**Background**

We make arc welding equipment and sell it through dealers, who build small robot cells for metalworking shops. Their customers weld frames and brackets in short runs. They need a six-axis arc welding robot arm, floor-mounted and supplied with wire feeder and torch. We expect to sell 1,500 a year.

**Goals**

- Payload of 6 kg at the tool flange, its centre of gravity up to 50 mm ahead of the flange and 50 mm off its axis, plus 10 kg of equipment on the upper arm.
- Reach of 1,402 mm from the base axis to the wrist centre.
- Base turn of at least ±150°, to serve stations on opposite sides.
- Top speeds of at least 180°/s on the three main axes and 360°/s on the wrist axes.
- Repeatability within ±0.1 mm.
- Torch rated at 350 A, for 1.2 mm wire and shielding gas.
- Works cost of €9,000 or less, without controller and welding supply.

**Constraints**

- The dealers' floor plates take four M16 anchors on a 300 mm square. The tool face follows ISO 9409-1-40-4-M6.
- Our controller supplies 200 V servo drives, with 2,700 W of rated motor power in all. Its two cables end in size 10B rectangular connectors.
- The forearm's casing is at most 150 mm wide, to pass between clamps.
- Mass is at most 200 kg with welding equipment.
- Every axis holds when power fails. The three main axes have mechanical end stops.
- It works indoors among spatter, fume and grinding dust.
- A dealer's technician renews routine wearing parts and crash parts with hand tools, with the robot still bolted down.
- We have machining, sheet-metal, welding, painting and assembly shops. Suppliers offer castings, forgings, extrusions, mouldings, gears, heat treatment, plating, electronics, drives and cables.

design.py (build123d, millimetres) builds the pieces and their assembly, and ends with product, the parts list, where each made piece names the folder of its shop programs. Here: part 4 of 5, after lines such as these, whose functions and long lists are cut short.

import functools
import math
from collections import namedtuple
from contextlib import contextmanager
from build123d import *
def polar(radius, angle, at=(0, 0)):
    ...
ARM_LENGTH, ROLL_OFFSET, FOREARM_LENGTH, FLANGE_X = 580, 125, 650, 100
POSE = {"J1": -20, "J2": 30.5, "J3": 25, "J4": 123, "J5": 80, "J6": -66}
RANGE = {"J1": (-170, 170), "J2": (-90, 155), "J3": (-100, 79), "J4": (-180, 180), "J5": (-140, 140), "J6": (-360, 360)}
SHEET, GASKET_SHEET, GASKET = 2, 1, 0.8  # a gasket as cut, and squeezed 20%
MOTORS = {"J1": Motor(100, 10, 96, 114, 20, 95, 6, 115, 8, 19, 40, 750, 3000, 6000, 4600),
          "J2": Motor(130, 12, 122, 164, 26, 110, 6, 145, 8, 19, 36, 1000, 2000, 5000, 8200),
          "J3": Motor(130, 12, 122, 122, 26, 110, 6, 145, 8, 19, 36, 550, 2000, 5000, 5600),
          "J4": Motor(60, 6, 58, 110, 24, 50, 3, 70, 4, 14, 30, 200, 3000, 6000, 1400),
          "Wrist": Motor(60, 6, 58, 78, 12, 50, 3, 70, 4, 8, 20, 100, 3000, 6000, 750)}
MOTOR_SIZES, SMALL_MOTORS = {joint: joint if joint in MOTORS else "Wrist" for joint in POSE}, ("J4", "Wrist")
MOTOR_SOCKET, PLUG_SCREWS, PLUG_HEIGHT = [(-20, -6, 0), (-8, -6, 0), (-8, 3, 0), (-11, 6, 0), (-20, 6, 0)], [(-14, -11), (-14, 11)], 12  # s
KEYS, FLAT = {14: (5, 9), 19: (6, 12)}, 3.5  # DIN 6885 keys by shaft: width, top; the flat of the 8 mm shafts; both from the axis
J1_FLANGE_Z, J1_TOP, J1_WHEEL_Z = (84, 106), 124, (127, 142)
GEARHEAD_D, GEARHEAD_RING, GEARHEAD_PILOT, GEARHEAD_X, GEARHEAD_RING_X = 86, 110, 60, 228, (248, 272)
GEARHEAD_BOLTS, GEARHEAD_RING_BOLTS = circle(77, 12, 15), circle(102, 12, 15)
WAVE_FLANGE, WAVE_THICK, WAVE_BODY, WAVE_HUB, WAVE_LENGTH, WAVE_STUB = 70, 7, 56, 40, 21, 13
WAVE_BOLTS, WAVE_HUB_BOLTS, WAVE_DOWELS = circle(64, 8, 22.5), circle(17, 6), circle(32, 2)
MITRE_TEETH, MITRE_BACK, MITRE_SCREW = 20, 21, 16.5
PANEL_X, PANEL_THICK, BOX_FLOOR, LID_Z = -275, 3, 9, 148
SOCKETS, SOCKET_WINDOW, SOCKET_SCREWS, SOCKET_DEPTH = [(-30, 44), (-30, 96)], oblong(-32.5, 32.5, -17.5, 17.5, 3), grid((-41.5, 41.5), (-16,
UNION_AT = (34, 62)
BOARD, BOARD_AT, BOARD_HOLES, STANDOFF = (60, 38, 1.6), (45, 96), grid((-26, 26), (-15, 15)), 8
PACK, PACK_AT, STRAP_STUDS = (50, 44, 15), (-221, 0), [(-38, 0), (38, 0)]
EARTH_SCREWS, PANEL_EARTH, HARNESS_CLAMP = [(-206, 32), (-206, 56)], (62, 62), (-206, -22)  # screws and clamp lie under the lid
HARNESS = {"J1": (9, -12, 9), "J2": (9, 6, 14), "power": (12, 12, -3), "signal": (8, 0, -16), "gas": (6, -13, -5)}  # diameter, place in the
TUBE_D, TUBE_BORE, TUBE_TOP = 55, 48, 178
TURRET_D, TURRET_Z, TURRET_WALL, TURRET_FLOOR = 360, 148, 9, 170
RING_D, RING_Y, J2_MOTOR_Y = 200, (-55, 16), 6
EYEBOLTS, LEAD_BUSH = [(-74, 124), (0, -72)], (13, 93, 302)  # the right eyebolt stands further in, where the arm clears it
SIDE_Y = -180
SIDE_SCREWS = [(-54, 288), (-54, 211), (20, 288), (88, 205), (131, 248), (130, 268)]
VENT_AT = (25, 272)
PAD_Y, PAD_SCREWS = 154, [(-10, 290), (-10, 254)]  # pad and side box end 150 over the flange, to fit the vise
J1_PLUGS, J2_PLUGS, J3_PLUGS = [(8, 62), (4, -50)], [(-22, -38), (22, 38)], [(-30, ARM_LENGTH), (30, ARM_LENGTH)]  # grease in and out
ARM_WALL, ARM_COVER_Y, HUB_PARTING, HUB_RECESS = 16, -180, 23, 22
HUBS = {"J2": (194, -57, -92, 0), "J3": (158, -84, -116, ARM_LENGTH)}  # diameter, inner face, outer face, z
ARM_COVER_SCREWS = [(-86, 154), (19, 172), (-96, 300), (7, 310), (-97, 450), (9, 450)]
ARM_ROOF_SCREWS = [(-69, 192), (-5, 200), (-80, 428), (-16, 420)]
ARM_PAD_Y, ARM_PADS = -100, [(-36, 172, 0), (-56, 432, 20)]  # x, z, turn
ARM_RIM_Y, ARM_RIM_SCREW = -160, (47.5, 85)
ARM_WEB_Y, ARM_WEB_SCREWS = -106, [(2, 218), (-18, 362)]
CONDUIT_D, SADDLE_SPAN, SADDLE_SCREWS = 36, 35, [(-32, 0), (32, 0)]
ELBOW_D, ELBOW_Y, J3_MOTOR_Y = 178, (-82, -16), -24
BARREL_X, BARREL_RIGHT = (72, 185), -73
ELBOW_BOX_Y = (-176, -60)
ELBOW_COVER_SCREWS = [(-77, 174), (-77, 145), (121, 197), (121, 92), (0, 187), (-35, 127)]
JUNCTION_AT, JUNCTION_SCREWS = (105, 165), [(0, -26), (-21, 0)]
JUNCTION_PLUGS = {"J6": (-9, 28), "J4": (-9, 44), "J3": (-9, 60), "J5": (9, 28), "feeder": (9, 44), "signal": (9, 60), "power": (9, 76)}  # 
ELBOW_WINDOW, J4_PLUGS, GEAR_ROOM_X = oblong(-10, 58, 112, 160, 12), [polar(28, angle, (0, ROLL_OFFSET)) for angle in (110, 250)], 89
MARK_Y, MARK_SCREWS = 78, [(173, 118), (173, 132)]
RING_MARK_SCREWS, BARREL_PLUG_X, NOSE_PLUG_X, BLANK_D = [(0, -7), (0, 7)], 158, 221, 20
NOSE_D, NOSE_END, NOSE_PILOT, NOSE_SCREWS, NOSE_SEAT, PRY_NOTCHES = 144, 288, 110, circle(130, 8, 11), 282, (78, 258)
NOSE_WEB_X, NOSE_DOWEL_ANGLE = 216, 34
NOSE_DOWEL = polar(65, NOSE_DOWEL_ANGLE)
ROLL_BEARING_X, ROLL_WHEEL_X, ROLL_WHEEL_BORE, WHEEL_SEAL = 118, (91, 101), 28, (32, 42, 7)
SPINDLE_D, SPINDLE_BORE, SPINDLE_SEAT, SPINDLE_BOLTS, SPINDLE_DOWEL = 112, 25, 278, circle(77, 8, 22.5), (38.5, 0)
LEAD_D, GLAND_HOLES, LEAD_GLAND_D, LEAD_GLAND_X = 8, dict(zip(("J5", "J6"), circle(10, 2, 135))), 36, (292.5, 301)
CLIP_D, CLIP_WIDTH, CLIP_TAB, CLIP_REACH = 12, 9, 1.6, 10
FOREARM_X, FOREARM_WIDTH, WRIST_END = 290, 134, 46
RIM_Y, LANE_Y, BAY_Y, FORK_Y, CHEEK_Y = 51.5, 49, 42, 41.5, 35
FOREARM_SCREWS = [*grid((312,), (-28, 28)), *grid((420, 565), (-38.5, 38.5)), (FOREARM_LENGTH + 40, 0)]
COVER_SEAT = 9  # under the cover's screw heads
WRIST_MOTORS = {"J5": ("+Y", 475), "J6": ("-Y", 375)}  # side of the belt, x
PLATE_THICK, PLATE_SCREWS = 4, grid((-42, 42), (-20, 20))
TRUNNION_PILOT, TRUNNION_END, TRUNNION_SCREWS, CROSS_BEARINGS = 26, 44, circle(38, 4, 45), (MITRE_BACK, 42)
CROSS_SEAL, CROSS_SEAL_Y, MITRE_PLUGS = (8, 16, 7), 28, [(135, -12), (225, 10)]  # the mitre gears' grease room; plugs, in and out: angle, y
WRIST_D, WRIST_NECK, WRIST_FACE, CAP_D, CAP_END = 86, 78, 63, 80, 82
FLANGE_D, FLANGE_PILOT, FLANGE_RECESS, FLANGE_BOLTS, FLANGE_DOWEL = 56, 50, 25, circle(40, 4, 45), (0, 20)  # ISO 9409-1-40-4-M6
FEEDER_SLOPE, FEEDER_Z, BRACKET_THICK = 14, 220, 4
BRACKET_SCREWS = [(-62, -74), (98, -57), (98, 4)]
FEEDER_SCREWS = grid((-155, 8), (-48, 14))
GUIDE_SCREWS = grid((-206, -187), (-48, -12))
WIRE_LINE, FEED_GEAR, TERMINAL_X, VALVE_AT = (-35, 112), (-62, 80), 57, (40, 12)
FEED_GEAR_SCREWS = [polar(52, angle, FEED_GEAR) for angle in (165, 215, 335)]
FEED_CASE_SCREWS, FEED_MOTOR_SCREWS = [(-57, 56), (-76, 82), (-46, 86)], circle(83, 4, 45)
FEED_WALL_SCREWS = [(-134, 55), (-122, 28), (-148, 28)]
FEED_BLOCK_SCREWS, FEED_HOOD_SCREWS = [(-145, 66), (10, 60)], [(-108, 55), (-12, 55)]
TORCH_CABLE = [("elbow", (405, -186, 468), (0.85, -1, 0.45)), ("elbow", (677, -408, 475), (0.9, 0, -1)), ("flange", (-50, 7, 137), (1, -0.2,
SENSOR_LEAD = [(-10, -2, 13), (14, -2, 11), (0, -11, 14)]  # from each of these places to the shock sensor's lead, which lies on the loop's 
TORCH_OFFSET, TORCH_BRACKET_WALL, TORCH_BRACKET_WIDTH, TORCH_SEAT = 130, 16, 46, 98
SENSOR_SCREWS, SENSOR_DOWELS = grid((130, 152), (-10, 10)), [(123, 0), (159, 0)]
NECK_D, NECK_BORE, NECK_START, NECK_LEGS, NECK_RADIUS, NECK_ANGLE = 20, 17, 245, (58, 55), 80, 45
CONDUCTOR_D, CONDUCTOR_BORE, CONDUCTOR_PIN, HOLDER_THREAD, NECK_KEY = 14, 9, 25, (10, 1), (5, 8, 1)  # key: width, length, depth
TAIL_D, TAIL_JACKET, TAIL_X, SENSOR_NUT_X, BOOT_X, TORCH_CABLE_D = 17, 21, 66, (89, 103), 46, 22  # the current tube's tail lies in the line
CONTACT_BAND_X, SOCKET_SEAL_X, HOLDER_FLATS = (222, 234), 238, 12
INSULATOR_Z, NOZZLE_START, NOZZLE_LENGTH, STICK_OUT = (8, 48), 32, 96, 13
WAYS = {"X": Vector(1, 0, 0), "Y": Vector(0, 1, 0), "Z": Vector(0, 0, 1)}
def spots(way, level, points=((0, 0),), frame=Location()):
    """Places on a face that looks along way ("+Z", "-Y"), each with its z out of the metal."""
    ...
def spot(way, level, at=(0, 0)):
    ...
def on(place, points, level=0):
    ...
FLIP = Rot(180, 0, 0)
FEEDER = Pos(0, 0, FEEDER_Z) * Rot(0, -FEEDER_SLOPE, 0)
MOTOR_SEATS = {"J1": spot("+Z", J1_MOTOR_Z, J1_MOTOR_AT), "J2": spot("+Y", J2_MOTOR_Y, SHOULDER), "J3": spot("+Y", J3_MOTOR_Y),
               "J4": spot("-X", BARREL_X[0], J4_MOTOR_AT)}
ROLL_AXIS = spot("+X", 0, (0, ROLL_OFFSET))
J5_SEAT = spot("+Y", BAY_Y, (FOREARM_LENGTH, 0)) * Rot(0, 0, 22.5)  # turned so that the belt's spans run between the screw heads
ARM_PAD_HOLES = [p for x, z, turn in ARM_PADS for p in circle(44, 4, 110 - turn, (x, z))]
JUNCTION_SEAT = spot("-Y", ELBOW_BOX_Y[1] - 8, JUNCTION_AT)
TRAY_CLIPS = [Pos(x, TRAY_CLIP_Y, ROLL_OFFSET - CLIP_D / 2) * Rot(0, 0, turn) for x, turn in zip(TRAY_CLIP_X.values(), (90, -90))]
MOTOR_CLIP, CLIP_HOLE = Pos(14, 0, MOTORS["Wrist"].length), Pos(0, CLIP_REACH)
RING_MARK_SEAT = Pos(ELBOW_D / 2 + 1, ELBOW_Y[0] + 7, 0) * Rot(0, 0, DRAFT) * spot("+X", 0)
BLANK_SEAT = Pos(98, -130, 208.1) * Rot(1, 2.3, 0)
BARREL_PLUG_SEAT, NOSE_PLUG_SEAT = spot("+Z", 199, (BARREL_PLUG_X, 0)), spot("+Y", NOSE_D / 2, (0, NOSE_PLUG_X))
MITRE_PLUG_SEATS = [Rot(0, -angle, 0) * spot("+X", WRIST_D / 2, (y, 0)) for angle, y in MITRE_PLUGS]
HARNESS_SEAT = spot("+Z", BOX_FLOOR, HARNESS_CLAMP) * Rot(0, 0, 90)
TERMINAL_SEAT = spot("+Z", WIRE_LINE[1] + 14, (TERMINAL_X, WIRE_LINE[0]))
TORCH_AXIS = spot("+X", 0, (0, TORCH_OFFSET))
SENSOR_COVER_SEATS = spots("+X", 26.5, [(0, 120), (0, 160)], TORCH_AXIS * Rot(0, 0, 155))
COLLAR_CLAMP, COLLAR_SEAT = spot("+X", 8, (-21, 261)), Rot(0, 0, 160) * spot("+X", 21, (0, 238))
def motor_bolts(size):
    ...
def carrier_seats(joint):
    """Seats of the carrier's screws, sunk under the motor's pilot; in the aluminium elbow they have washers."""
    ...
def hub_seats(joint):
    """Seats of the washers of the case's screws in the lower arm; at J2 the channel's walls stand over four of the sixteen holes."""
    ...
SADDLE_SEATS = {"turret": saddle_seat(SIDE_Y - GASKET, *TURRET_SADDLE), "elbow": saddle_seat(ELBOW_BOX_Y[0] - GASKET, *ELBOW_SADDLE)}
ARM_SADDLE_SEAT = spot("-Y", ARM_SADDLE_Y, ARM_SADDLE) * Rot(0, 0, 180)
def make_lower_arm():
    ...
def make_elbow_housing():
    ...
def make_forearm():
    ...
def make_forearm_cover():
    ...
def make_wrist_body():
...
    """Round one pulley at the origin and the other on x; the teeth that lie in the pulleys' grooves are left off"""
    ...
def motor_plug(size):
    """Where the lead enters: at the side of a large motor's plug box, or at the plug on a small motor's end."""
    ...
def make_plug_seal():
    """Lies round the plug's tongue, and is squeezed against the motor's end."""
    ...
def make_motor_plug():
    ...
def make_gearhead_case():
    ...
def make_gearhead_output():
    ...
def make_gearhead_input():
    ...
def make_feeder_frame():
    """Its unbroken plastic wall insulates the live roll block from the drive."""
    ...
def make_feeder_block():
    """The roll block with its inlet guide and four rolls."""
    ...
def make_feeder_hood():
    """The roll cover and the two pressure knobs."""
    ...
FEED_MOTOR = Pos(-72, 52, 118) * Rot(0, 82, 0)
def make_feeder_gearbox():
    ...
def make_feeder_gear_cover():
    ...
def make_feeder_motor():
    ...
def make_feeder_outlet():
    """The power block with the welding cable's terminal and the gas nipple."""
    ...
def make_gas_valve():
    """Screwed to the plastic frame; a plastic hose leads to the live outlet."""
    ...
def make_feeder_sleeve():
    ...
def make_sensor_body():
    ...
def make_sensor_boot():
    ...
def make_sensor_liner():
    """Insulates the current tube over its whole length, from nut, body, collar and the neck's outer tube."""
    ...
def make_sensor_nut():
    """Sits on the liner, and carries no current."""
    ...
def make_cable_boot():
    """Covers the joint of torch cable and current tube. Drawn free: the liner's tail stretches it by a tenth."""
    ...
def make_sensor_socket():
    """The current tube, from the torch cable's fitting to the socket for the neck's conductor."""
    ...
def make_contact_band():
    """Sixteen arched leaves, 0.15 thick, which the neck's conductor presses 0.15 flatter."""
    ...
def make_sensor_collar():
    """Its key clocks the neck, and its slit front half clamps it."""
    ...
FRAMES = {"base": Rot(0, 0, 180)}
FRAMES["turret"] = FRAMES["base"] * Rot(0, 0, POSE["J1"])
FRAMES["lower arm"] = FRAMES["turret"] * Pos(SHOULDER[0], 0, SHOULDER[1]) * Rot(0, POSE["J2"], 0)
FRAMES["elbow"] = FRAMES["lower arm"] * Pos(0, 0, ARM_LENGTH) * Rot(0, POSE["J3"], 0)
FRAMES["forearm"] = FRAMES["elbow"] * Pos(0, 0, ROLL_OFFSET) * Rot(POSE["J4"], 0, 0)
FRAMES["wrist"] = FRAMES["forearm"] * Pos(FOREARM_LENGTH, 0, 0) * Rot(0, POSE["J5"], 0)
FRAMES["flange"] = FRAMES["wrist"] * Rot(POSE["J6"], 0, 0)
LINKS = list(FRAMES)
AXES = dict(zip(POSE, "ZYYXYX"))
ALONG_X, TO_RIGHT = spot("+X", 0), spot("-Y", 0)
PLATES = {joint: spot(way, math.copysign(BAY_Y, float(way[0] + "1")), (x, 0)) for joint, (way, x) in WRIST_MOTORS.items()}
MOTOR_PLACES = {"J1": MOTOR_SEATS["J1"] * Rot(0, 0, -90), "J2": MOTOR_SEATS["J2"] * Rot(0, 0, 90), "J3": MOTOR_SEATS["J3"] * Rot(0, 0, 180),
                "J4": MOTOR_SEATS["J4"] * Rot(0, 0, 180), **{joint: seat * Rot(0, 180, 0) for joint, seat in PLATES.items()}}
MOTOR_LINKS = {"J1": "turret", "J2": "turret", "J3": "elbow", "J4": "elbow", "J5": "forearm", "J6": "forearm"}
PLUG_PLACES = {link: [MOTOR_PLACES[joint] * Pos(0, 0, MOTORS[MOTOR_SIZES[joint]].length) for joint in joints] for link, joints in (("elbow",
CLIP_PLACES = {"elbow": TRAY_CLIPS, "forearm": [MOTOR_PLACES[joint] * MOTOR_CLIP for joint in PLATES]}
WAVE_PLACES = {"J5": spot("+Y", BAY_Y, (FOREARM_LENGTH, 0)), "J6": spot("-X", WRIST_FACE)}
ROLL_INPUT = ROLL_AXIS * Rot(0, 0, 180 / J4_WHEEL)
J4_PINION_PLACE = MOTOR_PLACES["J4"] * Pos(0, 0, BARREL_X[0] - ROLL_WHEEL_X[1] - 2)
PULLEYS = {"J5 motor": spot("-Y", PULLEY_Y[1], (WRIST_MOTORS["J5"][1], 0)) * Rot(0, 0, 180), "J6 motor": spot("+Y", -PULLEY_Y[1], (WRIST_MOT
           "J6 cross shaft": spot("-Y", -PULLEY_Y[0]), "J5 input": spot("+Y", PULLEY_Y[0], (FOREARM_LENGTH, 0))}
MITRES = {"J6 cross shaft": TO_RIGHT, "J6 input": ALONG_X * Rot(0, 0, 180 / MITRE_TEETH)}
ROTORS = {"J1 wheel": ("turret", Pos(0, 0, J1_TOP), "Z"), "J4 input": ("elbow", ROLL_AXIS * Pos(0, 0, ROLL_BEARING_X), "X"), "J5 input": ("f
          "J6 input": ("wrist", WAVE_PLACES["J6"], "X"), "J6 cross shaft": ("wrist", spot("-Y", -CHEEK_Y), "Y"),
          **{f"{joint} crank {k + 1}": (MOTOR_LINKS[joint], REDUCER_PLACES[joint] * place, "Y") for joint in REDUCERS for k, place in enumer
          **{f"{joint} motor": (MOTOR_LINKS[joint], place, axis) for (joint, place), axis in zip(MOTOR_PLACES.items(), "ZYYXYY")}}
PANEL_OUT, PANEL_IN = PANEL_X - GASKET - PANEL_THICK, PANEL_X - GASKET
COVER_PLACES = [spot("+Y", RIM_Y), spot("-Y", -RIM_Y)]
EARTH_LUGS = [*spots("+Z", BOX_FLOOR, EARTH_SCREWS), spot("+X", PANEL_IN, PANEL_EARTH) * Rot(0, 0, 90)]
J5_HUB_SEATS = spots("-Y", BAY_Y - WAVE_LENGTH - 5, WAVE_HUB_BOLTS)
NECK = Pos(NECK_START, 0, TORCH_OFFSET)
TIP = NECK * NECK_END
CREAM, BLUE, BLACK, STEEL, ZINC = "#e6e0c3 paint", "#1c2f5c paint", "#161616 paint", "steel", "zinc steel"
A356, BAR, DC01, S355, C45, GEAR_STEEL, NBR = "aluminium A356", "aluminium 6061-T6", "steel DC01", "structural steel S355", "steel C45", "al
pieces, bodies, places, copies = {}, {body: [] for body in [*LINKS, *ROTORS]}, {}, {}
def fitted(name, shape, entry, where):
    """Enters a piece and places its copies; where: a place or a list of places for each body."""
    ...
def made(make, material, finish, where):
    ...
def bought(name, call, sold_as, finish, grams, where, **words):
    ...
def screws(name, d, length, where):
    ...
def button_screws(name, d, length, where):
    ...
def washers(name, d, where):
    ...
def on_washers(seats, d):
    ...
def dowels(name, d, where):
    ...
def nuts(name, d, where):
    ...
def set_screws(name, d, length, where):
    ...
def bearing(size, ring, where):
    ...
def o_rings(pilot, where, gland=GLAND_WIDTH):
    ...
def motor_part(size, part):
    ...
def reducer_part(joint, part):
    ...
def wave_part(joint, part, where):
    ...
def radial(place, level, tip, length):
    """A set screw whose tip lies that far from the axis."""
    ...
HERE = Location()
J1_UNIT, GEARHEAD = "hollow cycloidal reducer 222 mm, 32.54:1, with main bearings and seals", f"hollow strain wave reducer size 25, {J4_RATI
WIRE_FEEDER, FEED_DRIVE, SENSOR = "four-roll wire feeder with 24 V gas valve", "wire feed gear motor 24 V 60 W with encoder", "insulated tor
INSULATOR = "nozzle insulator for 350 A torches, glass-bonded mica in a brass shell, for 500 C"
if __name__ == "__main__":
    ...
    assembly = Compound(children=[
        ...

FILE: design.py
        *screws("Pad screw", 6, 8, {"turret": spots("+Y", PAD_Y, PAD_SCREWS), "lower arm": spots("+Y", ARM_PAD_Y, ARM_PAD_HOLES[::6]) + spots("+Y", ARM_WEB_Y, ARM_WEB_SCREWS)}),  # Pad screw
        *made(make_side_gasket, NBR, "black rubber", {"turret": spot("-Y", SIDE_Y)}),  # Side gasket
        *made(make_side_cover, DC01, CREAM, {"turret": spot("-Y", SIDE_Y - GASKET)}),  # Side cover
        *bought("Vent plug", (make_fitting, 5, 9, 17, 9), "breather plug M5", "brass", 16, {"turret": spot("-Y", SIDE_Y - GASKET - SHEET, VENT_AT)}),  # Vent plug
        *nuts("Vent nut", 5, {"turret": spot("+Y", SIDE_Y - GASKET, VENT_AT)}),  # Vent nut
        *screws("Side cover screw", 5, 10, {"turret": spots("-Y", SIDE_Y - GASKET - SHEET, SIDE_SCREWS)}),  # Side cover screw
        *made(make_saddle, DC01, ZINC, {**SADDLE_SEATS, "lower arm": ARM_SADDLE_SEAT, "base": HARNESS_SEAT}),  # Saddle
        *screws("Saddle screw", 5, 12, {link: spots("-Z", -SHEET, SADDLE_SCREWS, seat) for link, seat in SADDLE_SEATS.items()}),  # Saddle screw
        *nuts("Saddle nut", 5, {link: on(seat, SADDLE_SCREWS, SHEET) for link, seat in SADDLE_SEATS.items()}),  # Saddle nut
        *reducer_part("J2", "case"),  # J2 reducer case
        *reducer_part("J2", "carrier"),  # J2 reducer carrier
        *reducer_part("J2", "crank"),  # J2 reducer crank
        *screws("J2 carrier screw", 10, 25, {"turret": carrier_seats("J2")}),  # J2 carrier screw
        *washers("J2 case washer", 8, {"lower arm": hub_seats("J2")}),  # J2 case washer
        *screws("J2 case screw", 8, 45, {"lower arm": on_washers(hub_seats("J2"), 8)}),  # J2 case screw
        *motor_part("J2", "stator"),  # J2 stator
        *motor_part("J2", "rotor"),  # J2 rotor
        *motor_part("J2", "brake"),  # J2 brake
        *motor_part("J2", "encoder"),  # J2 encoder
        *screws("J2 motor screw", 8, 25, {"turret": on(MOTOR_SEATS["J2"], motor_bolts("J2"), MOTORS["J2"].thick)}),  # J2 motor screw
        *made(make_j2_input_gear, GEAR_STEEL, STEEL, {"J2 motor": MOTOR_PLACES["J2"] * FLIP}),  # J2 input gear
        *screws("J2 gear screw", 5, 60, {"J2 motor": MOTOR_PLACES["J2"] * FLIP * Pos(0, 0, input_gear_end("J2"))}),  # J2 gear screw
        *made(make_lower_arm, A356, CREAM, {"lower arm": HERE}),  # Lower arm
        *set_screws("Grease plug", 8, 8, {"turret": spots("+Z", TURRET_FLOOR - 1, J1_PLUGS), "lower arm": spots("-Y", HUBS["J2"][2], J2_PLUGS) + spots("-Y", HUBS["J3"][2], J3_PLUGS),
                                          "elbow": [*spots("-X", BARREL_X[0] - 2, J4_PLUGS), BARREL_PLUG_SEAT, ROLL_AXIS * NOSE_PLUG_SEAT]}),  # Grease plug
        *made(make_arm_cover, DC01, CREAM, {"lower arm": spot("-Y", ARM_COVER_Y)}),  # Arm cover
        *screws("Arm cover screw", 5, 10, {"lower arm": spots("-Y", ARM_COVER_Y - SHEET, ARM_COVER_SCREWS + ARM_ROOF_SCREWS)}),  # Arm cover screw
        *reducer_part("J3", "case"),  # J3 reducer case
        *reducer_part("J3", "carrier"),  # J3 reducer carrier
        *reducer_part("J3", "crank"),  # J3 reducer crank
        *washers("J3 carrier washer", 8, {"elbow": carrier_seats("J3")}),  # J3 carrier washer
        *screws("J3 carrier screw", 8, 25, {"elbow": on_washers(carrier_seats("J3"), 8)}),  # J3 carrier screw
        *washers("J3 case washer", 5, {"lower arm": hub_seats("J3")}),  # J3 case washer
        *screws("J3 case screw", 5, 35, {"lower arm": on_washers(hub_seats("J3"), 5)}),  # J3 case screw
        *motor_part("J3", "stator"),  # J3 stator
        *motor_part("J3", "rotor"),  # J3 rotor
        *motor_part("J3", "brake"),  # J3 brake
        *motor_part("J3", "encoder"),  # J3 encoder
        *screws("J3 motor screw", 8, 25, {"elbow": on(MOTOR_SEATS["J3"], motor_bolts("J3"), MOTORS["J3"].thick)}),  # J3 motor screw
        *made(make_j3_input_gear, GEAR_STEEL, STEEL, {"J3 motor": MOTOR_PLACES["J3"] * FLIP}),  # J3 input gear
        *screws("J3 gear screw", 5, 55, {"J3 motor": MOTOR_PLACES["J3"] * FLIP * Pos(0, 0, input_gear_end("J3"))}),  # J3 gear screw
        *made(make_elbow_housing, A356, CREAM, {"elbow": HERE}),  # Elbow housing
        *screws("Mark screw", 5, 6, {"elbow": spots("+Y", MARK_Y, MARK_SCREWS) + on(RING_MARK_SEAT, RING_MARK_SCREWS), "lower arm": spot("-Y", ARM_RIM_Y, ARM_RIM_SCREW)}),  # Mark screw
        *bought("Blanking plug", (make_blanking_plug,), "blind grommet for a 20 mm hole", "black rubber", 3, {"elbow": BLANK_SEAT}, material=NBR),  # Blanking plug
        *bought("Junction", (make_junction,), "connector block with seven keyed plugs, 250 V 15 A", "#d8d2b8 plastic", 100, {"elbow": JUNCTION_SEAT}),  # Junction
        *screws("Junction screw", 4, 10, {"elbow": on(JUNCTION_SEAT, JUNCTION_SCREWS, 4)}),  # Junction screw
        *bought("Window grommet", (make_edge_trim,), "grommet strip for an 8 mm wall, 210 long", "black rubber", 7, {"elbow": HERE}, material=NBR),  # Window grommet
        *made(make_elbow_gasket, NBR, "black rubber", {"elbow": spot("-Y", ELBOW_BOX_Y[0])}),  # Elbow gasket
        *made(make_elbow_cover, DC01, CREAM, {"elbow": spot("-Y", ELBOW_BOX_Y[0] - GASKET)}),  # Elbow cover
        *screws("Elbow cover screw", 5, 12, {"elbow": spots("-Y", ELBOW_BOX_Y[0] - GASKET - SHEET, ELBOW_COVER_SCREWS)}),  # Elbow cover screw
        *motor_part("J4", "stator"),  # J4 stator
        *motor_part("J4", "rotor"),  # J4 rotor
        *motor_part("J4", "brake"),  # J4 brake
        *motor_part("J4", "encoder"),  # J4 encoder
        *motor_part("Wrist", "stator"),  # Wrist stator
        *motor_part("Wrist", "rotor"),  # Wrist rotor
        *motor_part("Wrist", "brake"),  # Wrist brake
        *motor_part("Wrist", "encoder"),  # Wrist encoder
        *bought("Plug seal", (make_plug_seal,), "face seal of the hybrid motor plug", "black rubber", 0.1, PLUG_PLACES, material=NBR),  # Plug seal
        *bought("Motor plug", (make_motor_plug,), "keyed hybrid plug for motor, brake and encoder, 12 ways, 250 V 5 A, with sealed lead entry", "black plastic", 8, PLUG_PLACES),  # Motor plug
        *screws("Plug screw", 3, 12, {link: [p for seat in seats for p in on(seat, PLUG_SCREWS, PLUG_HEIGHT - 5)] for link, seats in PLUG_PLACES.items()}),  # Plug screw
        *bought("Lead clip", (make_lead_clip,), "rubber-lined steel P-clip DIN 3016, 8 x 9", "black rubber", 3, CLIP_PLACES),  # Lead clip
        *screws("Clip screw", 4, 8, {link: [seat * CLIP_HOLE * Pos(0, 0, CLIP_TAB) for seat in seats] for link, seats in CLIP_PLACES.items()}),  # Clip screw
        *bought("Gearhead case", (make_gearhead_case,), GEARHEAD, STEEL, 800, {"elbow": ROLL_AXIS}),  # Gearhead case
        *bought("Gearhead flexspline", (make_gearhead_output,), GEARHEAD, STEEL, 880, {"forearm": ALONG_X}),  # Gearhead flexspline
        *bought("Gearhead wave generator", (make_gearhead_input,), GEARHEAD, STEEL, 420, {"J4 input": ROLL_INPUT}),  # Gearhead wave generator
        *screws("J4 case screw", 4, 20, {"elbow": spots("-Z", NOSE_WEB_X, GEARHEAD_BOLTS, ROLL_AXIS)}),  # J4 case screw
        *screws("J4 ring screw", 4, 30, {"forearm": spots("-X", GEARHEAD_RING_X[0], GEARHEAD_RING_BOLTS)}),  # J4 ring screw
        *screws("J4 motor screw", 4, 14, {"elbow": on(MOTOR_PLACES["J4"], motor_bolts("J4"), MOTORS["J4"].thick)}),  # J4 motor screw
        *made(make_j4_pinion, GEAR_STEEL, STEEL, {"J4 motor": J4_PINION_PLACE}),  # J4 pinion
        *bought("J4 pinion washer", (make_ring, 5.3, 20, 2), "shaft end washer 5.3 x 20 x 2", STEEL, 4.6, {"J4 motor": J4_PINION_PLACE * FLIP}),  # J4 pinion washer
        *button_screws("J4 pinion screw", 5, 12, {"J4 motor": J4_PINION_PLACE * FLIP * Pos(0, 0, 2)}),  # J4 pinion screw
        *made(make_roll_nose, BAR, CREAM, {"elbow": ROLL_AXIS}),  # Roll nose
        *screws("Nose screw", 5, 110, {"elbow": on(ROLL_AXIS, NOSE_SCREWS, NOSE_SEAT)}),  # Nose screw
        *dowels("Roll dowel", 4, {"elbow": on(ROLL_AXIS, [NOSE_DOWEL], BARREL_X[1]), "forearm": [spot("-X", FOREARM_X, SPINDLE_DOWEL)]}),  # Roll dowel
        *bought("Wheel seal", (make_lip_seal, *WHEEL_SEAL), "radial shaft seal 32 x 42 x 7", "black rubber", 8, {"elbow": ROLL_AXIS * spot("-Z", GEAR_ROOM_X)}, material=NBR),  # Wheel seal
        *bearing("6007", "inner", {"J4 input": ROLL_AXIS * Pos(0, 0, ROLL_BEARING_X)}),  # Bearing 6007 inner ring
        *bearing("6007", "outer", {"elbow": ROLL_AXIS * Pos(0, 0, ROLL_BEARING_X)}),  # Bearing 6007 outer ring
        *made(make_spindle, C45, CREAM, {"forearm": ALONG_X}),  # Spindle
        *screws("Spindle screw", 5, 25, {"forearm": spots("-X", SPINDLE_SEAT, SPINDLE_BOLTS)}),  # Spindle screw
        *made(make_roll_wheel, GEAR_STEEL, STEEL, {"J4 input": ROLL_INPUT}),  # Roll wheel
        *made(make_cable_sleeve, BAR, "dark grey paint", {"forearm": ALONG_X}),  # Cable sleeve
        *bought("Lead gland", (make_lead_gland,), "slit cable gland insert 36 x 8.5 with two 8 mm holes", "black rubber", 9, {"forearm": HERE}, material=NBR),  # Lead gland
        *made(make_forearm, A356, CREAM, {"forearm": HERE}),  # Forearm
        *made(make_motor_plate, "mild steel S235", ZINC, {"forearm": PLATES.values()}),  # Motor plate
        *screws("Wrist motor screw", 4, 10, {"forearm": [p for joint in PLATES for p in on(MOTOR_PLACES[joint], motor_bolts("Wrist"), MOTORS["Wrist"].thick)]}),  # Wrist motor screw
        *washers("Plate washer", 4, {"forearm": [p for seat in PLATES.values() for p in on(seat, PLATE_SCREWS, PLATE_THICK)]}),  # Plate washer
        *button_screws("Plate screw", 4, 10, {"forearm": [p for seat in PLATES.values() for p in on(seat, PLATE_SCREWS, PLATE_THICK + 0.8)]}),  # Plate screw
        *made(make_pulley, BAR, "aluminium", PULLEYS),  # Pulley
        *set_screws("Pulley screw", 4, 8, {body: radial(place, 6, FLAT, 8) for body, place in PULLEYS.items()}),  # Pulley screw
        *bought("J5 belt", (make_belt, FOREARM_LENGTH - WRIST_MOTORS["J5"][1]), "toothed belt HTD 450-5M-9", "black rubber", 15, {"forearm": PLATES["J5"] * Pos(0, 0, 14)}, material="rubber CR"),  # J5 belt
        *bought("J6 belt", (make_belt, FOREARM_LENGTH - WRIST_MOTORS["J6"][1]), "toothed belt HTD 650-5M-9", "black rubber", 21, {"forearm": PLATES["J6"] * Pos(0, 0, 14)}, material="rubber CR"),  # J6 belt
        *made(make_forearm_gasket, NBR, "black rubber", {"forearm": COVER_PLACES}),  # Forearm gasket
        *made(make_forearm_cover, A356, CREAM, {"forearm": [place * Pos(0, 0, GASKET) for place in COVER_PLACES]}),  # Forearm cover
        *screws("Forearm cover screw", 4, 18, {"forearm": [p for place in COVER_PLACES for p in on(place, FOREARM_SCREWS, GASKET + COVER_SEAT)]}),  # Forearm cover screw
        *wave_part("J5", "reducer case", {"forearm": J5_SEAT}),  # J5 reducer case
        *wave_part("J5", "flexspline", {"wrist": spot("+Y", BAY_Y)}),  # J5 flexspline
        *wave_part("J5", "wave generator", {"J5 input": WAVE_PLACES["J5"]}),  # J5 wave generator
        *wave_part("J6", "reducer case", {"wrist": WAVE_PLACES["J6"]}),  # J6 reducer case
        *wave_part("J6", "flexspline", {"flange": WAVE_PLACES["J6"]}),  # J6 flexspline
        *wave_part("J6", "wave generator", {"J6 input": WAVE_PLACES["J6"] * Rot(0, 0, -180 / MITRE_TEETH)}),  # J6 wave generator
        *screws("J5 case screw", 3, 12, {"forearm": on(J5_SEAT, WAVE_BOLTS, WAVE_THICK)}),  # J5 case screw
        *dowels("Hub dowel", 4, {"wrist": spots("+Y", BAY_Y - WAVE_LENGTH, WAVE_DOWELS), "flange": spots("-X", WRIST_FACE + WAVE_LENGTH, WAVE_DOWELS)}),  # Hub dowel
        *bought("J5 hub washer", (make_ring, 4.3, 8, 0.5), "small washer ISO 7092, 4.3 x 8 x 0.5, 300 HV", STEEL, 0.2, {"wrist": J5_HUB_SEATS}),  # J5 hub washer
        *screws("J5 hub screw", 4, 12, {"wrist": [seat * Pos(0, 0, 0.5) for seat in J5_HUB_SEATS]}),  # J5 hub screw
        *made(make_wrist_body, A356, CREAM, {"wrist": HERE}),  # Wrist body
        *made(make_trunnion, C45, STEEL, {"wrist": TO_RIGHT}),  # Trunnion
        *screws("Trunnion screw", 4, 18, {"wrist": spots("-Y", -TRUNNION_END, TRUNNION_SCREWS)}),  # Trunnion screw
        *bearing("6810", "inner", {"wrist": spot("-Y", -CHEEK_Y)}),  # Bearing 6810 inner ring
        *bearing("6810", "outer", {"forearm": spot("-Y", -CHEEK_Y, (FOREARM_LENGTH, 0))}),  # Bearing 6810 outer ring
        *bearing("698", "inner", {"J6 cross shaft": [spot("-Y", -z) for z in CROSS_BEARINGS]}),  # Bearing 698 inner ring
        *bearing("698", "outer", {"wrist": [spot("-Y", -z) for z in CROSS_BEARINGS]}),  # Bearing 698 outer ring
        *bearing("608", "inner", {"J6 input": spot("+X", MITRE_BACK)}),  # Bearing 608 inner ring
        *bearing("608", "outer", {"wrist": spot("+X", MITRE_BACK)}),  # Bearing 608 outer ring
        *o_rings(TRUNNION_PILOT, {"wrist": spot("-Y", 1 - CHEEK_Y)}),  # O-ring 26
        *bought("Cross shaft seal", (make_lip_seal, *CROSS_SEAL), "radial shaft seal 8 x 16 x 7", "black rubber", 2, {"wrist": spot("-Y", -CROSS_SEAL_Y)}, material=NBR),  # Cross shaft seal
        *set_screws("Wrist grease plug", 6, 6, {"wrist": MITRE_PLUG_SEATS}),  # Wrist grease plug
        *made(make_cross_shaft, C45, STEEL, {"J6 cross shaft": TO_RIGHT}),  # Cross shaft
        *made(make_twist_shaft, C45, STEEL, {"J6 input": MITRES["J6 input"]}),  # Twist shaft

        *bought("Mitre gear", (make_mitre_gear,), "mitre gear module 1, 20 teeth, hardened", STEEL, 16, MITRES),  # Mitre gear
        *set_screws("Shaft screw", 4, 5, {"J6 cross shaft": radial(TO_RIGHT, MITRE_SCREW, FLAT, 5), "J6 input": [radial(MITRES["J6 input"], z, FLAT, 5) for z in (MITRE_SCREW, WRIST_FACE - 14)]}),  # Shaft screw
        *made(make_wrist_cap, BAR, BLACK, {"wrist": ALONG_X}),  # Wrist cap
        *screws("Cap screw", 3, 25, {"wrist": spots("+X", WRIST_FACE + 13, WAVE_BOLTS)}),  # Cap screw
        *made(make_tool_flange, C45, "blackened steel", {"flange": ALONG_X}),  # Tool flange
        *screws("J6 hub screw", 4, 12, {"flange": spots("+X", WRIST_FACE + WAVE_LENGTH + 6, WAVE_HUB_BOLTS)}),  # J6 hub screw
        *fitted("Dowel", make_ring(0, 6, 14), {"bought": "ISO2338 6x14"}, {"flange": spot("+X", FLANGE_X - 7, FLANGE_DOWEL)}),  # Dowel
        *made(make_torch_bracket, BAR, BLACK, {"flange": HERE}),  # Torch bracket
        *screws("Torch bracket screw", 6, 25, {"flange": spots("+X", FLANGE_X + TORCH_BRACKET_WALL, FLANGE_BOLTS)}),  # Torch bracket screw
        *bought("Sensor body", (make_sensor_body,), SENSOR, "aluminium", 390, {"flange": HERE}),  # Sensor body
        *bought("Sensor boot", (make_sensor_boot,), SENSOR, BLACK, 300, {"flange": TORCH_AXIS}),  # Sensor boot
        *bought("Sensor collar", (make_sensor_collar,), SENSOR, STEEL, 250, {"flange": TORCH_AXIS}),  # Sensor collar
        *bought("Sensor liner", (make_sensor_liner,), SENSOR, "#5a3a22 plastic", 35, {"flange": TORCH_AXIS}),  # Sensor liner
        *bought("Sensor socket", (make_sensor_socket,), SENSOR, "brass", 430, {"flange": TORCH_AXIS}),  # Sensor socket
        *bought("Sensor nut", (make_sensor_nut,), SENSOR, "brass", 27, {"flange": TORCH_AXIS}),  # Sensor nut
        *bought("Cable boot", (make_cable_boot,), "insulating rubber boot for a 22 mm torch cable", "black rubber", 27, {"flange": TORCH_AXIS}, material="rubber CR"),  # Cable boot
        *bought("Contact band", (make_contact_band,), SENSOR, "copper", 0.7, {"flange": TORCH_AXIS}, material="phosphor bronze", flexible=True),  # Contact band
        *bought("Socket seal", (make_o_ring, CONDUCTOR_D), SENSOR, "black rubber", 0.3, {"flange": TORCH_AXIS * Pos(0, 0, SOCKET_SEAL_X)}, material="rubber FKM"),  # Socket seal
        *screws("Sensor cover screw", 3, 5, {"flange": SENSOR_COVER_SEATS}),  # Sensor cover screw
        *set_screws("Collar screw", 6, 8, {"flange": TORCH_AXIS * COLLAR_SEAT}),  # Collar screw
        *dowels("Sensor dowel", 4, {"flange": spots("+Z", TORCH_SEAT, SENSOR_DOWELS)}),  # Sensor dowel
        *screws("Sensor screw", 5, 25, {"flange": spots("-Z", TORCH_SEAT - TORCH_BRACKET_WALL, SENSOR_SCREWS)}),  # Sensor screw
        *made(make_torch_neck, "brass C260", "chrome", {"flange": NECK}),  # Torch neck
        *bought("Neck sleeve", (make_neck_sleeve,), "glass-braided silicone sleeving 14 x 16.8, 176 long, for 250 C", "white plastic", 18, {"flange": NECK}, material="silicone"),  # Neck sleeve
        *made(make_neck_conductor, "copper", "copper", {"flange": NECK}),  # Neck conductor
        *bought("Neck ring", (make_ring, NECK_D - 1, 27, 6), "silicone ring 19 x 27 x 6", "white plastic", 2, {"flange": TORCH_AXIS * Pos(0, 0, 270)}, material="silicone"),  # Neck ring
        *screws("Neck screw", 5, 16, {"flange": TORCH_AXIS * COLLAR_CLAMP}),  # Neck screw
        *bought("Nozzle ring", (make_ring, CONDUCTOR_D - 0.5, 25, INSULATOR_Z[0] + 1), "silicone ring 13.5 x 25 x 9", "white plastic", 4, {"flange": TIP * Pos(0, 0, -0.5)}, material="silicone"),  # Nozzle ring
        *bought("Insulator", (make_insulator,), INSULATOR, "#8a8474 paint", 12, {"flange": TIP}),  # Insulator
        *bought("Insulator shell", (make_insulator_shell,), INSULATOR, "brass", 42, {"flange": TIP}),  # Insulator shell
        *made(make_tip_holder, "brass C360", "brass", {"flange": TIP}),  # Tip holder
        *made(make_contact_tip, "copper", "copper", {"flange": TIP}),  # Contact tip
        *made(make_nozzle, "copper", "chrome", {"flange": TIP}),  # Nozzle
        *made(make_feeder_bracket, S355, CREAM, {"elbow": FEEDER}),  # Feeder bracket
        *screws("Bracket screw", 8, 16, {"elbow": on(FEEDER, BRACKET_SCREWS)}),  # Bracket screw
        *made(make_conduit_guide, S355, CREAM, {"elbow": FEEDER}),  # Conduit guide
        *screws("Guide screw", 5, 16, {"elbow": on(FEEDER, GUIDE_SCREWS, BRACKET_THICK)}),  # Guide screw
        *nuts("Guide nut", 5, {"elbow": spots("-Z", -BRACKET_THICK, GUIDE_SCREWS, FEEDER)}),  # Guide nut
        *bought("Feeder frame", (make_feeder_frame,), WIRE_FEEDER, "#7c2a1c plastic", 600, {"elbow": FEEDER}),  # Feeder frame
        *bought("Feeder roll block", (make_feeder_block,), WIRE_FEEDER, "aluminium", 1000, {"elbow": FEEDER}),  # Feeder roll block
        *bought("Feeder hood", (make_feeder_hood,), WIRE_FEEDER, "#242424 plastic", 150, {"elbow": FEEDER}),  # Feeder hood
        *bought("Feeder gear cover", (make_feeder_gear_cover,), FEED_DRIVE, BLACK, 250, {"elbow": FEEDER}),  # Feeder gear cover
        *bought("Feeder gear case", (make_feeder_gearbox,), FEED_DRIVE, "#b4b2a4 paint", 500, {"elbow": FEEDER}),  # Feeder gear case
        *bought("Feeder motor", (make_feeder_motor,), FEED_DRIVE, BLACK, 1100, {"elbow": FEEDER * FEED_MOTOR}),  # Feeder motor
        *bought("Feeder outlet", (make_feeder_outlet,), WIRE_FEEDER, "brass", 190, {"elbow": FEEDER}),  # Feeder outlet
        *bought("Gas valve", (make_gas_valve,), WIRE_FEEDER, "brass", 130, {"elbow": FEEDER * Pos(*VALVE_AT)}),  # Gas valve
        *washers("Terminal washer", 8, {"elbow": FEEDER * TERMINAL_SEAT}),  # Terminal washer
        *screws("Terminal screw", 8, 12, {"elbow": FEEDER * TERMINAL_SEAT * Pos(0, 0, 1.6)}),  # Terminal screw
        *bought("Terminal boot", (make_terminal_boot,), "insulating cap for an M8 terminal", "black rubber", 5, {"elbow": FEEDER * TERMINAL_SEAT}, material=NBR),  # Terminal boot
        *bought("Feeder sleeve", (make_feeder_sleeve,), "end fitting and sleeve of the 350 A coaxial torch cable", "#1f3f9e plastic", 80, {"elbow": FEEDER * spot("+X", 0, WIRE_LINE)}),  # Feeder sleeve
        *screws("Feed motor screw", 5, 20, {"elbow": spots("+Y", 14, FEED_GEAR_SCREWS, FEEDER)}),  # Feed motor screw
        *screws("Roll block screw", 5, 20, {"elbow": spots("-Y", -26, FEED_BLOCK_SCREWS, FEEDER)}),  # Roll block screw
        *fitted("Feeder wall screw", make_button_screw(5, 6), {"bought": "ISO7380 M5x6"}, {"elbow": spots("+Y", 0, FEED_WALL_SCREWS, FEEDER)}),  # Feeder wall screw
        *screws("Hood screw", 4, 40, {"elbow": spots("-Y", -60, FEED_HOOD_SCREWS, FEEDER)}),  # Hood screw
        *screws("Gear case screw", 5, 60, {"elbow": spots("+Y", 66, FEED_CASE_SCREWS, FEEDER)}),  # Gear case screw
        *screws("Motor flange screw", 4, 10, {"elbow": on(FEEDER * FEED_MOTOR, FEED_MOTOR_SCREWS, 40)}),  # Motor flange screw
        *screws("Feeder screw", 6, 12, {"elbow": spots("-Z", -BRACKET_THICK, FEEDER_SCREWS, FEEDER)}),  # Feeder screw
    ])

    def every(*names):
        return [copy for name in names for copy in copies.get(name, [name])]

    def at(link, *xyz):
        return list((FRAMES[link] * Pos(*xyz)).position)

    def toward(link, *xyz):
        return list((Vector(at(link, *xyz)) - FRAMES[link].position).normalized())

    def put(*names, side=None, travel=40):
        """One step; side: a link and the way from which the pieces come, such as "elbow -Y"."""
        if not side:
            return {"put": every(*names)}
        return {"put": every(*names), "from": toward(side[:-3], *(WAYS[side[-1]] * int(side[-2] + "1"))), "travel": travel}

    def drive(*names, travel=40, way=1):
        """Screws and other pieces that go in along their own axis."""
        return {"put": every(*names), "from": list(Plane(places[every(*names)[0]]).z_dir * way), "travel": travel}

    def group(name, *steps):
        return {"group": name, "steps": list(steps)}

    def some(name, first, count):
        return copies[name][first * count:(first + 1) * count]

    def motor(size, copy=1):
        return [f"{size} {part}-{copy}" for part in ("stator", "rotor", "brake", "encoder")]

    def rings(size, copy=1):
        return [f"Bearing {size} {ring} ring-{copy}" for ring in ("inner", "outer")]

    def wave_unit(joint):
        return [f"{joint} {part}" for part in ("reducer case", "flexspline", "wave generator")]

    def main_drive(joint, face_ring, ring, *under_screws):
        link = MOTOR_LINKS[joint]
        return [put(face_ring, side=f"{link} -Y", travel=180),
                group(f"{joint} reducer", put(*(f"{joint} reducer {part}" for part in ("case", "carrier", "crank"))), drive(f"Carrier dowel-{joint[1]}", way=-1), drive(f"Case dowel-{joint[1]}")),
                put(f"@{joint} reducer", side=f"{link} -Y", travel=180),
                *(drive(name, travel=140) for name in (*under_screws, f"{joint} carrier screw")),
                group(f"{joint} drive", put(*motor(joint)), put(ring, side=f"{link} -Y", travel=50), drive(f"{joint} input gear"), drive(f"{joint} gear screw", travel=70)),
                put(f"@{joint} drive", side=f"{link} +Y", travel=280), drive(f"{joint} motor screw", travel=200)]

    def plug_in(k, travel=40):
        return [drive(f"Plug seal-{k + 1}", travel=travel), drive(f"Motor plug-{k + 1}", travel=travel), drive(*some("Plug screw", k, len(PLUG_SCREWS)), travel=travel)]

    def clip(k, travel=40):
        return [drive(f"{name}-{k + 1}", travel=travel) for name in ("Lead clip", "Clip screw")]

    def wrist_drive(joint, k):
        way = WRIST_MOTORS[joint][0]
        return [group(f"{joint} drive", put(*motor("Wrist", k + 1)), drive(f"Motor plate-{k + 1}"), drive(*some("Wrist motor screw", k, 4), travel=90),
                      put(f"Pulley-{k + 1}", side=f"forearm {way}"), drive(f"Pulley screw-{k + 1}", travel=60)),
                put(f"@{joint} drive", side=f"forearm {way}", travel=110), drive(*some("Plate washer", k, 4)), drive(*some("Plate screw", k, 4)), *plug_in(k + 1), *clip(k + 2)]

    def cover(name, link, *saddles, fittings=()):
        steps = [step for k in saddles for step in (drive(f"Saddle-{k + 1}"), drive(*some("Saddle screw", k, 2)), drive(*some("Saddle nut", k, 2)))]
        return [group(name.lower(), put(name), *steps, *map(drive, fittings)), put(f"@{name.lower()}", side=f"{link} -Y", travel=60), drive(f"{name} screw")]

    # The base stands on an open assembly stand. The harness is laid before its bush, saddles and covers, and the joints are greased before their plugs
    # The belts are slipped over their pulleys and tensioned by the motor plates
    # The nose screws are driven along the bare forearm, which is rolled so that each in turn lies over its flat top.
    order = [
        put("Base"), drive("Base mark screw"), drive(*some("Earth lug", 0, 2), travel=160), drive("Earth screw", travel=160),
        put("O-ring 80-1", side="base +Z", travel=110),
        group("J1 reducer", put("J1 reducer carrier", "J1 reducer case", "J1 reducer input"), drive("Carrier dowel-1", way=-1), drive("Case dowel-1"),
              drive("Centre wheel"), drive("Centre wheel screw"), put("O-ring 176", side="turret +Z", travel=60)),
        group("turret", put("Turret"), put("Tube seal", side="turret -Z", travel=70), put(*rings("6813"), side="turret -Z", travel=70),
              put("@J1 reducer", side="turret -Z", travel=70), drive("J1 case screw", travel=80), drive(*some("Grease plug", 0, 2), travel=400)),
        put("@turret", side="base +Z", travel=110), drive("J1 carrier screw", travel=90), put("Centre tube", side="base -Z", travel=190), put("Stop plate", side="base +X", travel=70), drive("Stop screw"),
        drive("Harness bush", travel=160), drive("Saddle-4", travel=160), drive(*some("Harness screw", 0, 2), travel=160),
        group("J1 drive", put(*motor("J1")), put("O-ring 95", side="turret -Z", travel=50), put("J1 pinion", side="turret -Z"), drive("J1 pinion washer"), drive("J1 pinion screw")),
        put("@J1 drive", side="turret +Z", travel=420), drive("J1 motor screw", travel=400),
        *main_drive("J2", "O-ring 104", "O-ring 110-1"), put("O-ring 150", side="turret -Y", travel=140), put("Lower arm", side="turret -Y", travel=140), drive("J2 case washer", travel=150), drive("J2 case screw", travel=150),
        group("roll wheel", put("Roll wheel"), put(*rings("6007"), side="elbow +X", travel=120)),
        group("elbow", put("Elbow housing"), put("Wheel seal", side="elbow +X", travel=130), put("@roll wheel", side="elbow +X", travel=130), drive("Roll dowel-1"),
              drive(*copies["Grease plug"][6:8], travel=180), drive("Grease plug-9"), drive("Blanking plug"), put("Window grommet", side="elbow -Y", travel=130), drive(*some("Mark screw", 1, 2), travel=150),
              drive("Junction", travel=120), drive("Junction screw", travel=120), *main_drive("J3", "O-ring 80-2", "O-ring 110-2", "J3 carrier washer"), put("O-ring 110-3", side="elbow -Y", travel=110)),
        put("@elbow", side="elbow +Y", travel=140), drive("J3 case washer", travel=120), drive("J3 case screw", travel=120), drive(*copies["Grease plug"][2:6], travel=110),
        group("spindle", put("Spindle"), put("Cable sleeve", side="forearm -X")),
        group("forearm", put("Forearm"), drive("Roll dowel-2"), put("Lead gland", side="forearm -X"), put("@spindle", side="forearm -X"), drive("Spindle screw", travel=240),
              put("Gearhead case", "Gearhead flexspline", "Gearhead wave generator", side="forearm -X", travel=220), drive("J4 ring screw", travel=220),
              put("Roll nose", side="forearm -X", travel=230), drive("J4 case screw", travel=180), drive("Grease plug-10")),
        put("@forearm", side="elbow +X", travel=170), drive("Nose screw", travel=560),
        group("wrist", put("Wrist body"), drive(*some("Hub dowel", 0, 2)), *map(drive, every("Wrist grease plug"))), group("tool flange", put("Tool flange"), drive(*some("Hub dowel", 1, 2)), drive("Dowel")),
        group("J6 reducer", put(*wave_unit("J6")), put("Twist shaft", side="wrist -X"), drive("Shaft screw-3"), put(*rings("608"), side="wrist -X"), put("Mitre gear-2", side="wrist -X"), drive("Shaft screw-2")),
        group("trunnion", put("Trunnion"), put(*rings("6810"), side="wrist +Y"), put("O-ring 26", side="wrist +Y"), put("Cross shaft seal", side="wrist +Y"), put(*rings("698", 1), side="wrist +Y"),
              put(*rings("698", 2), side="wrist -Y"), put("Cross shaft", side="wrist -Y", travel=60), put("Mitre gear-1", side="wrist +Y"), drive("Shaft screw-1")),
        put("@wrist", side="forearm +X", travel=110), put(*wave_unit("J5"), side="forearm +Y"), drive("J5 case screw"), drive("J5 hub washer", travel=90), drive("J5 hub screw", travel=90),
        put("@J6 reducer", side="wrist +X", travel=70), drive("Wrist cap"), drive("Cap screw"), put("@tool flange", side="flange +X"), drive("J6 hub screw"),
        put("@trunnion", side="wrist -Y", travel=60), drive("Trunnion screw"), drive("Pulley-3"), drive("Pulley screw-3", travel=60), drive("Pulley-4"), drive("Pulley screw-4", travel=60),
        *wrist_drive("J5", 0), *wrist_drive("J6", 1), {"put": every("J5 belt"), "in_place": "wound"}, {"put": every("J6 belt"), "in_place": "wound"},
        *(step for k in (0, 1) for step in (drive(f"Forearm gasket-{k + 1}"), drive(f"Forearm cover-{k + 1}"), drive(*some("Forearm cover screw", k, len(FOREARM_SCREWS))))),
        group("J4 drive", put(*motor("J4")), put("J4 pinion", side="elbow +X"), drive("J4 pinion washer"), drive("J4 pinion screw")),
        put("O-ring 46", side="elbow -X", travel=180), put("@J4 drive", side="elbow -X", travel=220), drive("J4 motor screw", travel=180), *plug_in(0, 100), *clip(0, 110), *clip(1, 110),
        group("panel", put("Connector panel"), drive("Earth stud", way=-1), drive("Earth lug-3"), drive("Earth nut"), drive("Connector", "Signal connector"), drive("Connector screw", travel=90),
              drive("Gas union"), drive("Union nut"), drive("Standoff"), drive("Battery board"), drive("Board screw")),
        group("lid", put("Battery lid"), drive("Strap stud", way=-1), drive("Battery pack"), drive("Battery pad"), drive("Battery strap"), drive("Strap nut")),
        put("Panel gasket", side="base -X"), put("@panel", side="base -X"), drive("Panel screw"), drive("Lid gasket"), put("@lid", side="base +Z"), drive("Lid screw"),
        drive("Side gasket"), *cover("Side cover", "turret", 0, fittings=("Vent plug", "Vent nut")), drive("Saddle-3", travel=60), drive(*some("Harness screw", 1, 2), travel=70),
        *cover("Arm cover", "lower arm"), drive("Elbow gasket"), *cover("Elbow cover", "elbow", 1),
        drive("Lead bush", travel=60), drive("Turret gasket"), drive("Eyebolt ring"), drive("Turret cover"), drive("Turret cover screw"), drive("Eyebolt"), *(drive(copy) for copy in every("Buffer", "Low buffer")), drive("Pad screw"), drive(*some("Mark screw", 0, 2)), drive("Mark screw-5"),
        group("feed drive", put("Feeder gear cover", "Feeder gear case", "Feeder motor"), drive("Gear case screw", travel=90), drive("Motor flange screw", travel=170)),
        group("feeder", put("Feeder frame", "Feeder roll block", "Feeder hood", "Feeder outlet"), drive("Gas valve", travel=15), drive("Roll block screw", travel=70), drive("Hood screw", travel=50), drive("Feeder wall screw"),
              put("@feed drive", side="elbow +Y"), drive("Feed motor screw", travel=100), drive("Feeder bracket", way=-1), drive("Feeder screw"), drive("Conduit guide"), drive("Guide screw"), drive("Guide nut")),
        {**drive("Feeder bracket"), "put": ["@feeder"]}, drive("Bracket screw", travel=220), drive("Feeder sleeve"), drive("Terminal washer"), drive("Terminal screw"), drive("Terminal boot"),
        put("Torch bracket", side="flange +X"), drive("Torch bracket screw"),
        group("sensor", put("Sensor body", "Sensor boot", "Sensor collar", "Sensor liner", "Sensor socket", "Sensor nut", "Contact band", "Socket seal"), drive("Sensor dowel", way=-1)),
        put("@sensor", side="flange +Z"), drive("Sensor screw"), drive("Sensor cover screw"),
        drive("Collar screw"), drive("Cable boot", way=-1),
        group("tip holder", put("Tip holder"), drive("Insulator", "Insulator shell", travel=70, way=-1), drive("Nozzle ring", way=-1)),
        group("torch", put("Neck conductor"), {"put": every("Neck sleeve"), "along": "Neck conductor-1"}, {"put": every("Torch neck"), "along": "Neck sleeve-1"}, put("Neck ring", side="flange -X", travel=70),
              {**drive("Tip holder"), "put": ["@tip holder"]}, drive("Contact tip"), drive("Nozzle", travel=100)),
        put("@torch", side="flange +X"), drive("Neck screw")]

    # ---- Cables

    def run(d, *points, finish="black rubber"):
        return {"d": d, "finish": finish, "through": [[link, at(link, *xyz), toward(link, *way)] for link, xyz, way in points]}

    def via(link, place, xyz, way):
        return link, (place * Pos(*xyz)).position, (place * Pos(*way)).position - place.position

    FORE, AFT, LEFT, RIGHT, UP, DOWN = (1, 0, 0), (-1, 0, 0), (0, 1, 0), (0, -1, 0), (0, 0, 1), (0, 0, -1)

    IN_CONDUIT = {"power": (0, -7), "signal": (5, 7), "gas": (-6, 6), None: (0, 0)}

    def in_saddle(link, along=0, line=None):
        aside, up = IN_CONDUIT[line]
        return via(link, SADDLE_SEATS.get(link, ARM_SADDLE_SEAT), (aside, -along, SADDLE_SPAN / 2 + up), RIGHT)

    def up_the_tube(line, start, *bends):
        """A line's diameter, and its way from the panel through the bush on the box's floor, under the deck and up the centre tube."""
        (d, x, y), (across, up), (clamp, aside) = HARNESS[line], in_bush(line), HARNESS_CLAMP
        z, low, bend = BOX_FLOOR + SADDLE_SPAN / 2 + up, 15 + 0.6 * up, 3.7 * d
        return [d, ("base", start, FORE), *bends, *(("base", (clamp + end, aside + across, z), FORE) for end in (-10, 10)),
                ("base", (-141, aside / 2 + y, 25 + 0.8 * up), (1, 0.25, 0)), ("base", (x - bend, y, low), FORE), ("base", (x, y, low + bend), UP),
                ("turret", (*polar(math.hypot(x, y), math.degrees(math.atan2(y, x)) - POSE["J1"]), TUBE_TOP + 2), UP)]

    def contact(socket, y, z):
        return PANEL_OUT + SOCKET_DEPTH, socket[0] + y, socket[1] + z

    def plug(line, way=AFT):
        row, height = JUNCTION_PLUGS[line]
        return "elbow", (JUNCTION_SEAT * Pos(-15, row, height)).position, way

    def into_motor(joint):
        return via(MOTOR_LINKS[joint], MOTOR_PLACES[joint], motor_plug(MOTOR_SIZES[joint]), AFT if MOTOR_SIZES[joint] in SMALL_MOTORS else RIGHT)

    def in_clip(link, place, way):
        return [via(link, place, (end * way * CLIP_WIDTH / 2, 0, CLIP_D / 2), (way, 0, 0)) for end in (-1, 1)]

    def wrist_lead(joint, *bends):
        """From the junction through window, tray clip, cable sleeve and gland, and past the bends through the motor's clip."""
        k, hole = list(WRIST_MOTORS).index(joint), GLAND_HOLES[joint]
        return run(LEAD_D, plug(joint), *in_clip("elbow", TRAY_CLIPS[k], 1 - 2 * k), via("elbow", Pos(0, 0, ROLL_OFFSET) * Rot(POSE["J4"], 0, 0), (BARREL_X[0] - 14 * (1 - k), *hole), FORE),
                   *(("forearm", (x, *hole), FORE) for x in LEAD_GLAND_X), *(("forearm", *bend) for bend in bends), *in_clip("forearm", CLIP_PLACES["forearm"][k], -1), into_motor(joint))

    POWER, SIGNAL = SOCKETS
    # Supply rails, all from the controller through the two base connectors:
    #   servo power, 200 V three-phase, peak 14 A to J1, 20 A to J2 and 11 A to J3 on the lower connector's nine 40 A contacts, 6 A to J4 and 3 A each to J5 and J6 on nine of its 10 A contacts;
    #   brake release, 24 V, 2.6 A in all, on two more; the stop circuit in the controller opens both, and the brakes close by spring;
    #   encoders, 5 V, 0.6 A, and shock sensor, 24 V, 10 mA; feeder motor and gas valve, 24 V, 4 A (upper connector);
    #   encoder back-up, 3.6 V, 0.2 mA, from the battery pack through the battery board to the upper connector.
    # Protective earth goes to its own screw in the base, by a strap to the panel's stud, and in each servo's cable to its frame; the pack has its own fuse, the other rails theirs in the controller.
    # J1 and J2 have a cable each for motor, brake and encoder; the encoder pairs branch off it to the upper connector
    # The arm's power and signal trunks and the gas hose run unbroken through the conduit, and are drawn only up to its ends
    # The conduit is corrugated polyurethane, 551 long between its saddles across J2 and 397 across J3; it is threaded through the lower arm's box, and bends there too.
    # The wrist leads are loose twisted pairs in braided sleeves, made to be twisted; each of their plugs lies behind a clip or the gland.
    # From the junction one cable each goes to J3, J4, J5, J6 and the feeder; the shock sensor's lead follows the torch cable from the feeder.
    # J4 and J6 wind the torch cable the same way: each keeps its whole range, and with the torch fitted the controller holds their sum within one turn each way.
    # Welding current, 350 A, comes from the cell's own supply to the terminal screw on the feeder's outlet, and goes on with gas and wire
    # through torch cable, sensor socket, contact band, neck conductor and tip holder to the contact tip.
    cables = [
        run(*up_the_tube("J1", contact(POWER, 16, 5)), ("turret", (-22, -30, 232), (-0.35, -1, 0.6)), into_motor("J1")),
        run(*up_the_tube("J2", contact(POWER, 22, -10)), ("turret", (10, 54, 240), (0, 1, 1)), *(via("turret", Pos(*LEAD_BUSH), (0, 0, z), UP) for z in (-2, 19)),
            ("turret", (52, 110, 356), (1, 0.35, 0.1)), into_motor("J2")),
        run(*up_the_tube("power", contact(POWER, 5, -11)), ("turret", (25, -49, 224), (-0.1, -1, -0.1)), ("turret", (30, -124, 214), (0.4, -1, 0)), in_saddle("turret", 6, "power")),
        run(*up_the_tube("signal", contact(SIGNAL, -12, -12), ("base", (-241, -36, 55), (-0.1, 0.1, -1))),
            ("turret", (26, -52, 238), (0.4, -1, 0)), ("turret", (47, -120, 220), (0.2, -1, 0)), in_saddle("turret", 6, "signal")),
        run(*up_the_tube("gas", (PANEL_OUT + 16, *UNION_AT), ("base", (-239, -4, 57), (-0.15, -1, -0.3))),
            ("turret", (2, -58, 232), (0.3, -1, 0)), ("turret", (32, -120, 228), (0.5, -1, 0)), in_saddle("turret", 6, "gas"), finish="#1f5fb0 plastic"),
        run(4, ("base", contact(POWER, 29, 0), FORE), ("base", (-247, 16, 28), (0, 1, -1)), via("base", EARTH_LUGS[0], (-20, 0, 3.2), FORE), finish="#9ab52a plastic"),
        run(4, via("base", EARTH_LUGS[2], (-20, 0, 3.2), AFT), ("base", (-256, 60, 25), (1, -0.1, -0.4)), via("base", EARTH_LUGS[1], (-20, 0, 3.2), FORE), finish="#9ab52a plastic"),
        *(run(1.5, ("base", (PACK_AT[0] + 16, 12 + 4 * pole, LID_Z + GASKET - PACK[2]), DOWN), ("base", (-212, 42 + 2 * pole, 52 + pole), (-1, 1, 0)),
              ("base", (PANEL_IN + STANDOFF + BOARD[2], BOARD_AT[0] + 22, BOARD_AT[1] + 1.25 * pole), AFT), finish=f"{colour} plastic") for pole, colour in ((1, "red"), (-1, "black"))),
        *(run(1.5, ("base", (PANEL_IN + STANDOFF + BOARD[2], BOARD_AT[0] - 22, BOARD_AT[1] + pin), FORE), ("base", (PANEL_IN + 35, 0, BOARD_AT[1] + 2 * pin), RIGHT),
              ("base", contact(SIGNAL, 5, 2 * pin), AFT), finish=f"{colour} plastic") for pin, colour in ((2, "red"), (0, "black"))),
        run(CONDUIT_D, in_saddle("turret", -10), in_saddle("turret", 10), ("lower arm", (-44, -150, 250), (0, -0.06, 1)), in_saddle("lower arm", -10), in_saddle("lower arm", 10),
            ("lower arm", (-47, -153, 447), (0.05, 0, 1)), in_saddle("elbow", -10), in_saddle("elbow", 10)),
        run(HARNESS["power"][0], in_saddle("elbow", -3, "power"), plug("power", FORE)),
        run(HARNESS["signal"][0], in_saddle("elbow", 6, "signal"), plug("signal", FORE)),
        run(9, plug("J3"), ("elbow", (2, -64, 123), (-0.6, 1, -0.1)), ("elbow", (-50, -10, 108), (-1, 0.6, -0.4)), ("elbow", (-78, 40, 76), (0, 0.7, -1)), into_motor("J3")),
        run(LEAD_D, plug("J4"), ("elbow", (5, -64, 140), (-1, 1, -0.1)), ("elbow", (-45, 5, 126), (0, 1, 0)), into_motor("J4")),
        wrist_lead("J5", ((358, 0, 34.5), (1, 0.1, 0)), ((395, -4, 34.5), (1, -0.3, 0)), ((429, -33, 13), (1, -1, -1))),
        wrist_lead("J6", ((327, 23, -7), (0.3, 1, 0.1)), ((353, 42, 0), (1, 0, 0))),
        run(7, plug("feeder"), ("elbow", (18, -64, 153), (-0.3, 1, 0)), ("elbow", (0, 40, 172), (-0.6, 1, -0.2)), ("elbow", (-58, 90, 146), (-1, 0.2, 0)), ("elbow", (-100, 92, 190), (-0.2, 0, 1)),
            via("elbow", FEEDER, (-111, 65, 73), (-0.1, -0.2, 1)), via("elbow", FEEDER, (-101, 50, 120), (0.5, 0, 1))),
        run(6, in_saddle("elbow", 8, "gas"), ("elbow", (43, -120, 178), (0, 1, 0)), ("elbow", (48, -64, 153), (0, 1, -0.1)), ("elbow", (48, 66, 190), (0, 1, 0.3)), ("elbow", (44, 92, 230), UP),
            via("elbow", FEEDER * Pos(*VALVE_AT), (0, 15, 44), RIGHT), finish="#1f5fb0 plastic"),
        run(6, via("elbow", FEEDER, (*VALVE_AT, 84), UP), via("elbow", FEEDER, (VALVE_AT[0], WIRE_LINE[0] + 18, WIRE_LINE[1]), RIGHT), finish="#1f5fb0 plastic"),
        run(7, via("elbow", FEEDER * FEED_MOTOR, (20, 0, 186), (0.3, 0, 1)), via("elbow", FEEDER, (152, 40, 75), DOWN), via("elbow", FEEDER, (105, 20, 28), AFT), via("elbow", FEEDER, (55, 12, 30), AFT)),
        run(TORCH_CABLE_D, via("elbow", FEEDER, (232, *WIRE_LINE), FORE), *TORCH_CABLE, *(via("flange", TORCH_AXIS, (0, 0, x), UP) for x in (BOOT_X, TAIL_X))),
        run(31, TORCH_CABLE[-1], via("flange", TORCH_AXIS, (0, 0, BOOT_X), UP)),  # the boot's flexible tail
        run(4, *(via("elbow", FEEDER, (x, WIRE_LINE[0] - aside, WIRE_LINE[1] - down), FORE) for x, aside, down in ((22, -29, 40), (80, 7, 30), (145, 26, 6), (228, 19, 0))),
            *[(link, Vector(xyz) + Vector(aside), way) for (link, xyz, way), aside in zip(TORCH_CABLE, SENSOR_LEAD)], *(via("flange", TORCH_AXIS, (0, 23, x), UP) for x in (BOOT_X, 106))),
        run(4, *(via("flange", NECK, (x, 0, 0), FORE) for x in (TAIL_X - NECK_START, NECK_LEGS[0])), *(via("flange", TIP, (0, 0, z), UP) for z in (-NECK_LEGS[1], 66)), finish=STEEL),  # wire liner
        run(1.2, via("flange", TIP, (0, 0, 88), UP), via("flange", TIP, (0, 0, NOZZLE_LENGTH + STICK_OUT), UP), finish="copper")]

    # ---- Joints and gearing

    joints = [{"name": joint, "type": "hinge", "on": LINKS[k], "moves": LINKS[k + 1], "at": at(LINKS[k + 1], *centre), "axis": toward(LINKS[k + 1], *WAYS[AXES[joint]]),
               "range": [end - POSE[joint] for end in RANGE[joint]]}
              for k, (joint, centre) in enumerate(zip(POSE, [(0, 0, J1_FLANGE_Z[0]), (0, RING_Y[0], 0), (0, ELBOW_Y[0], 0), (GEARHEAD_RING_X[0], 0, 0), (0, 0, 0), (CAP_END, 0, 0)]))]
    joints += [{"name": body, "type": "hinge", "on": link, "moves": body, "at": at(link, *place.position), "axis": toward(link, *WAYS[axis])} for body, (link, place, axis) in ROTORS.items()]

    def couple(follows, driver, ratio, *between, **words):
        return {"follows": follows, "drive": driver, "ratio": ratio, "between": list(between), **words}
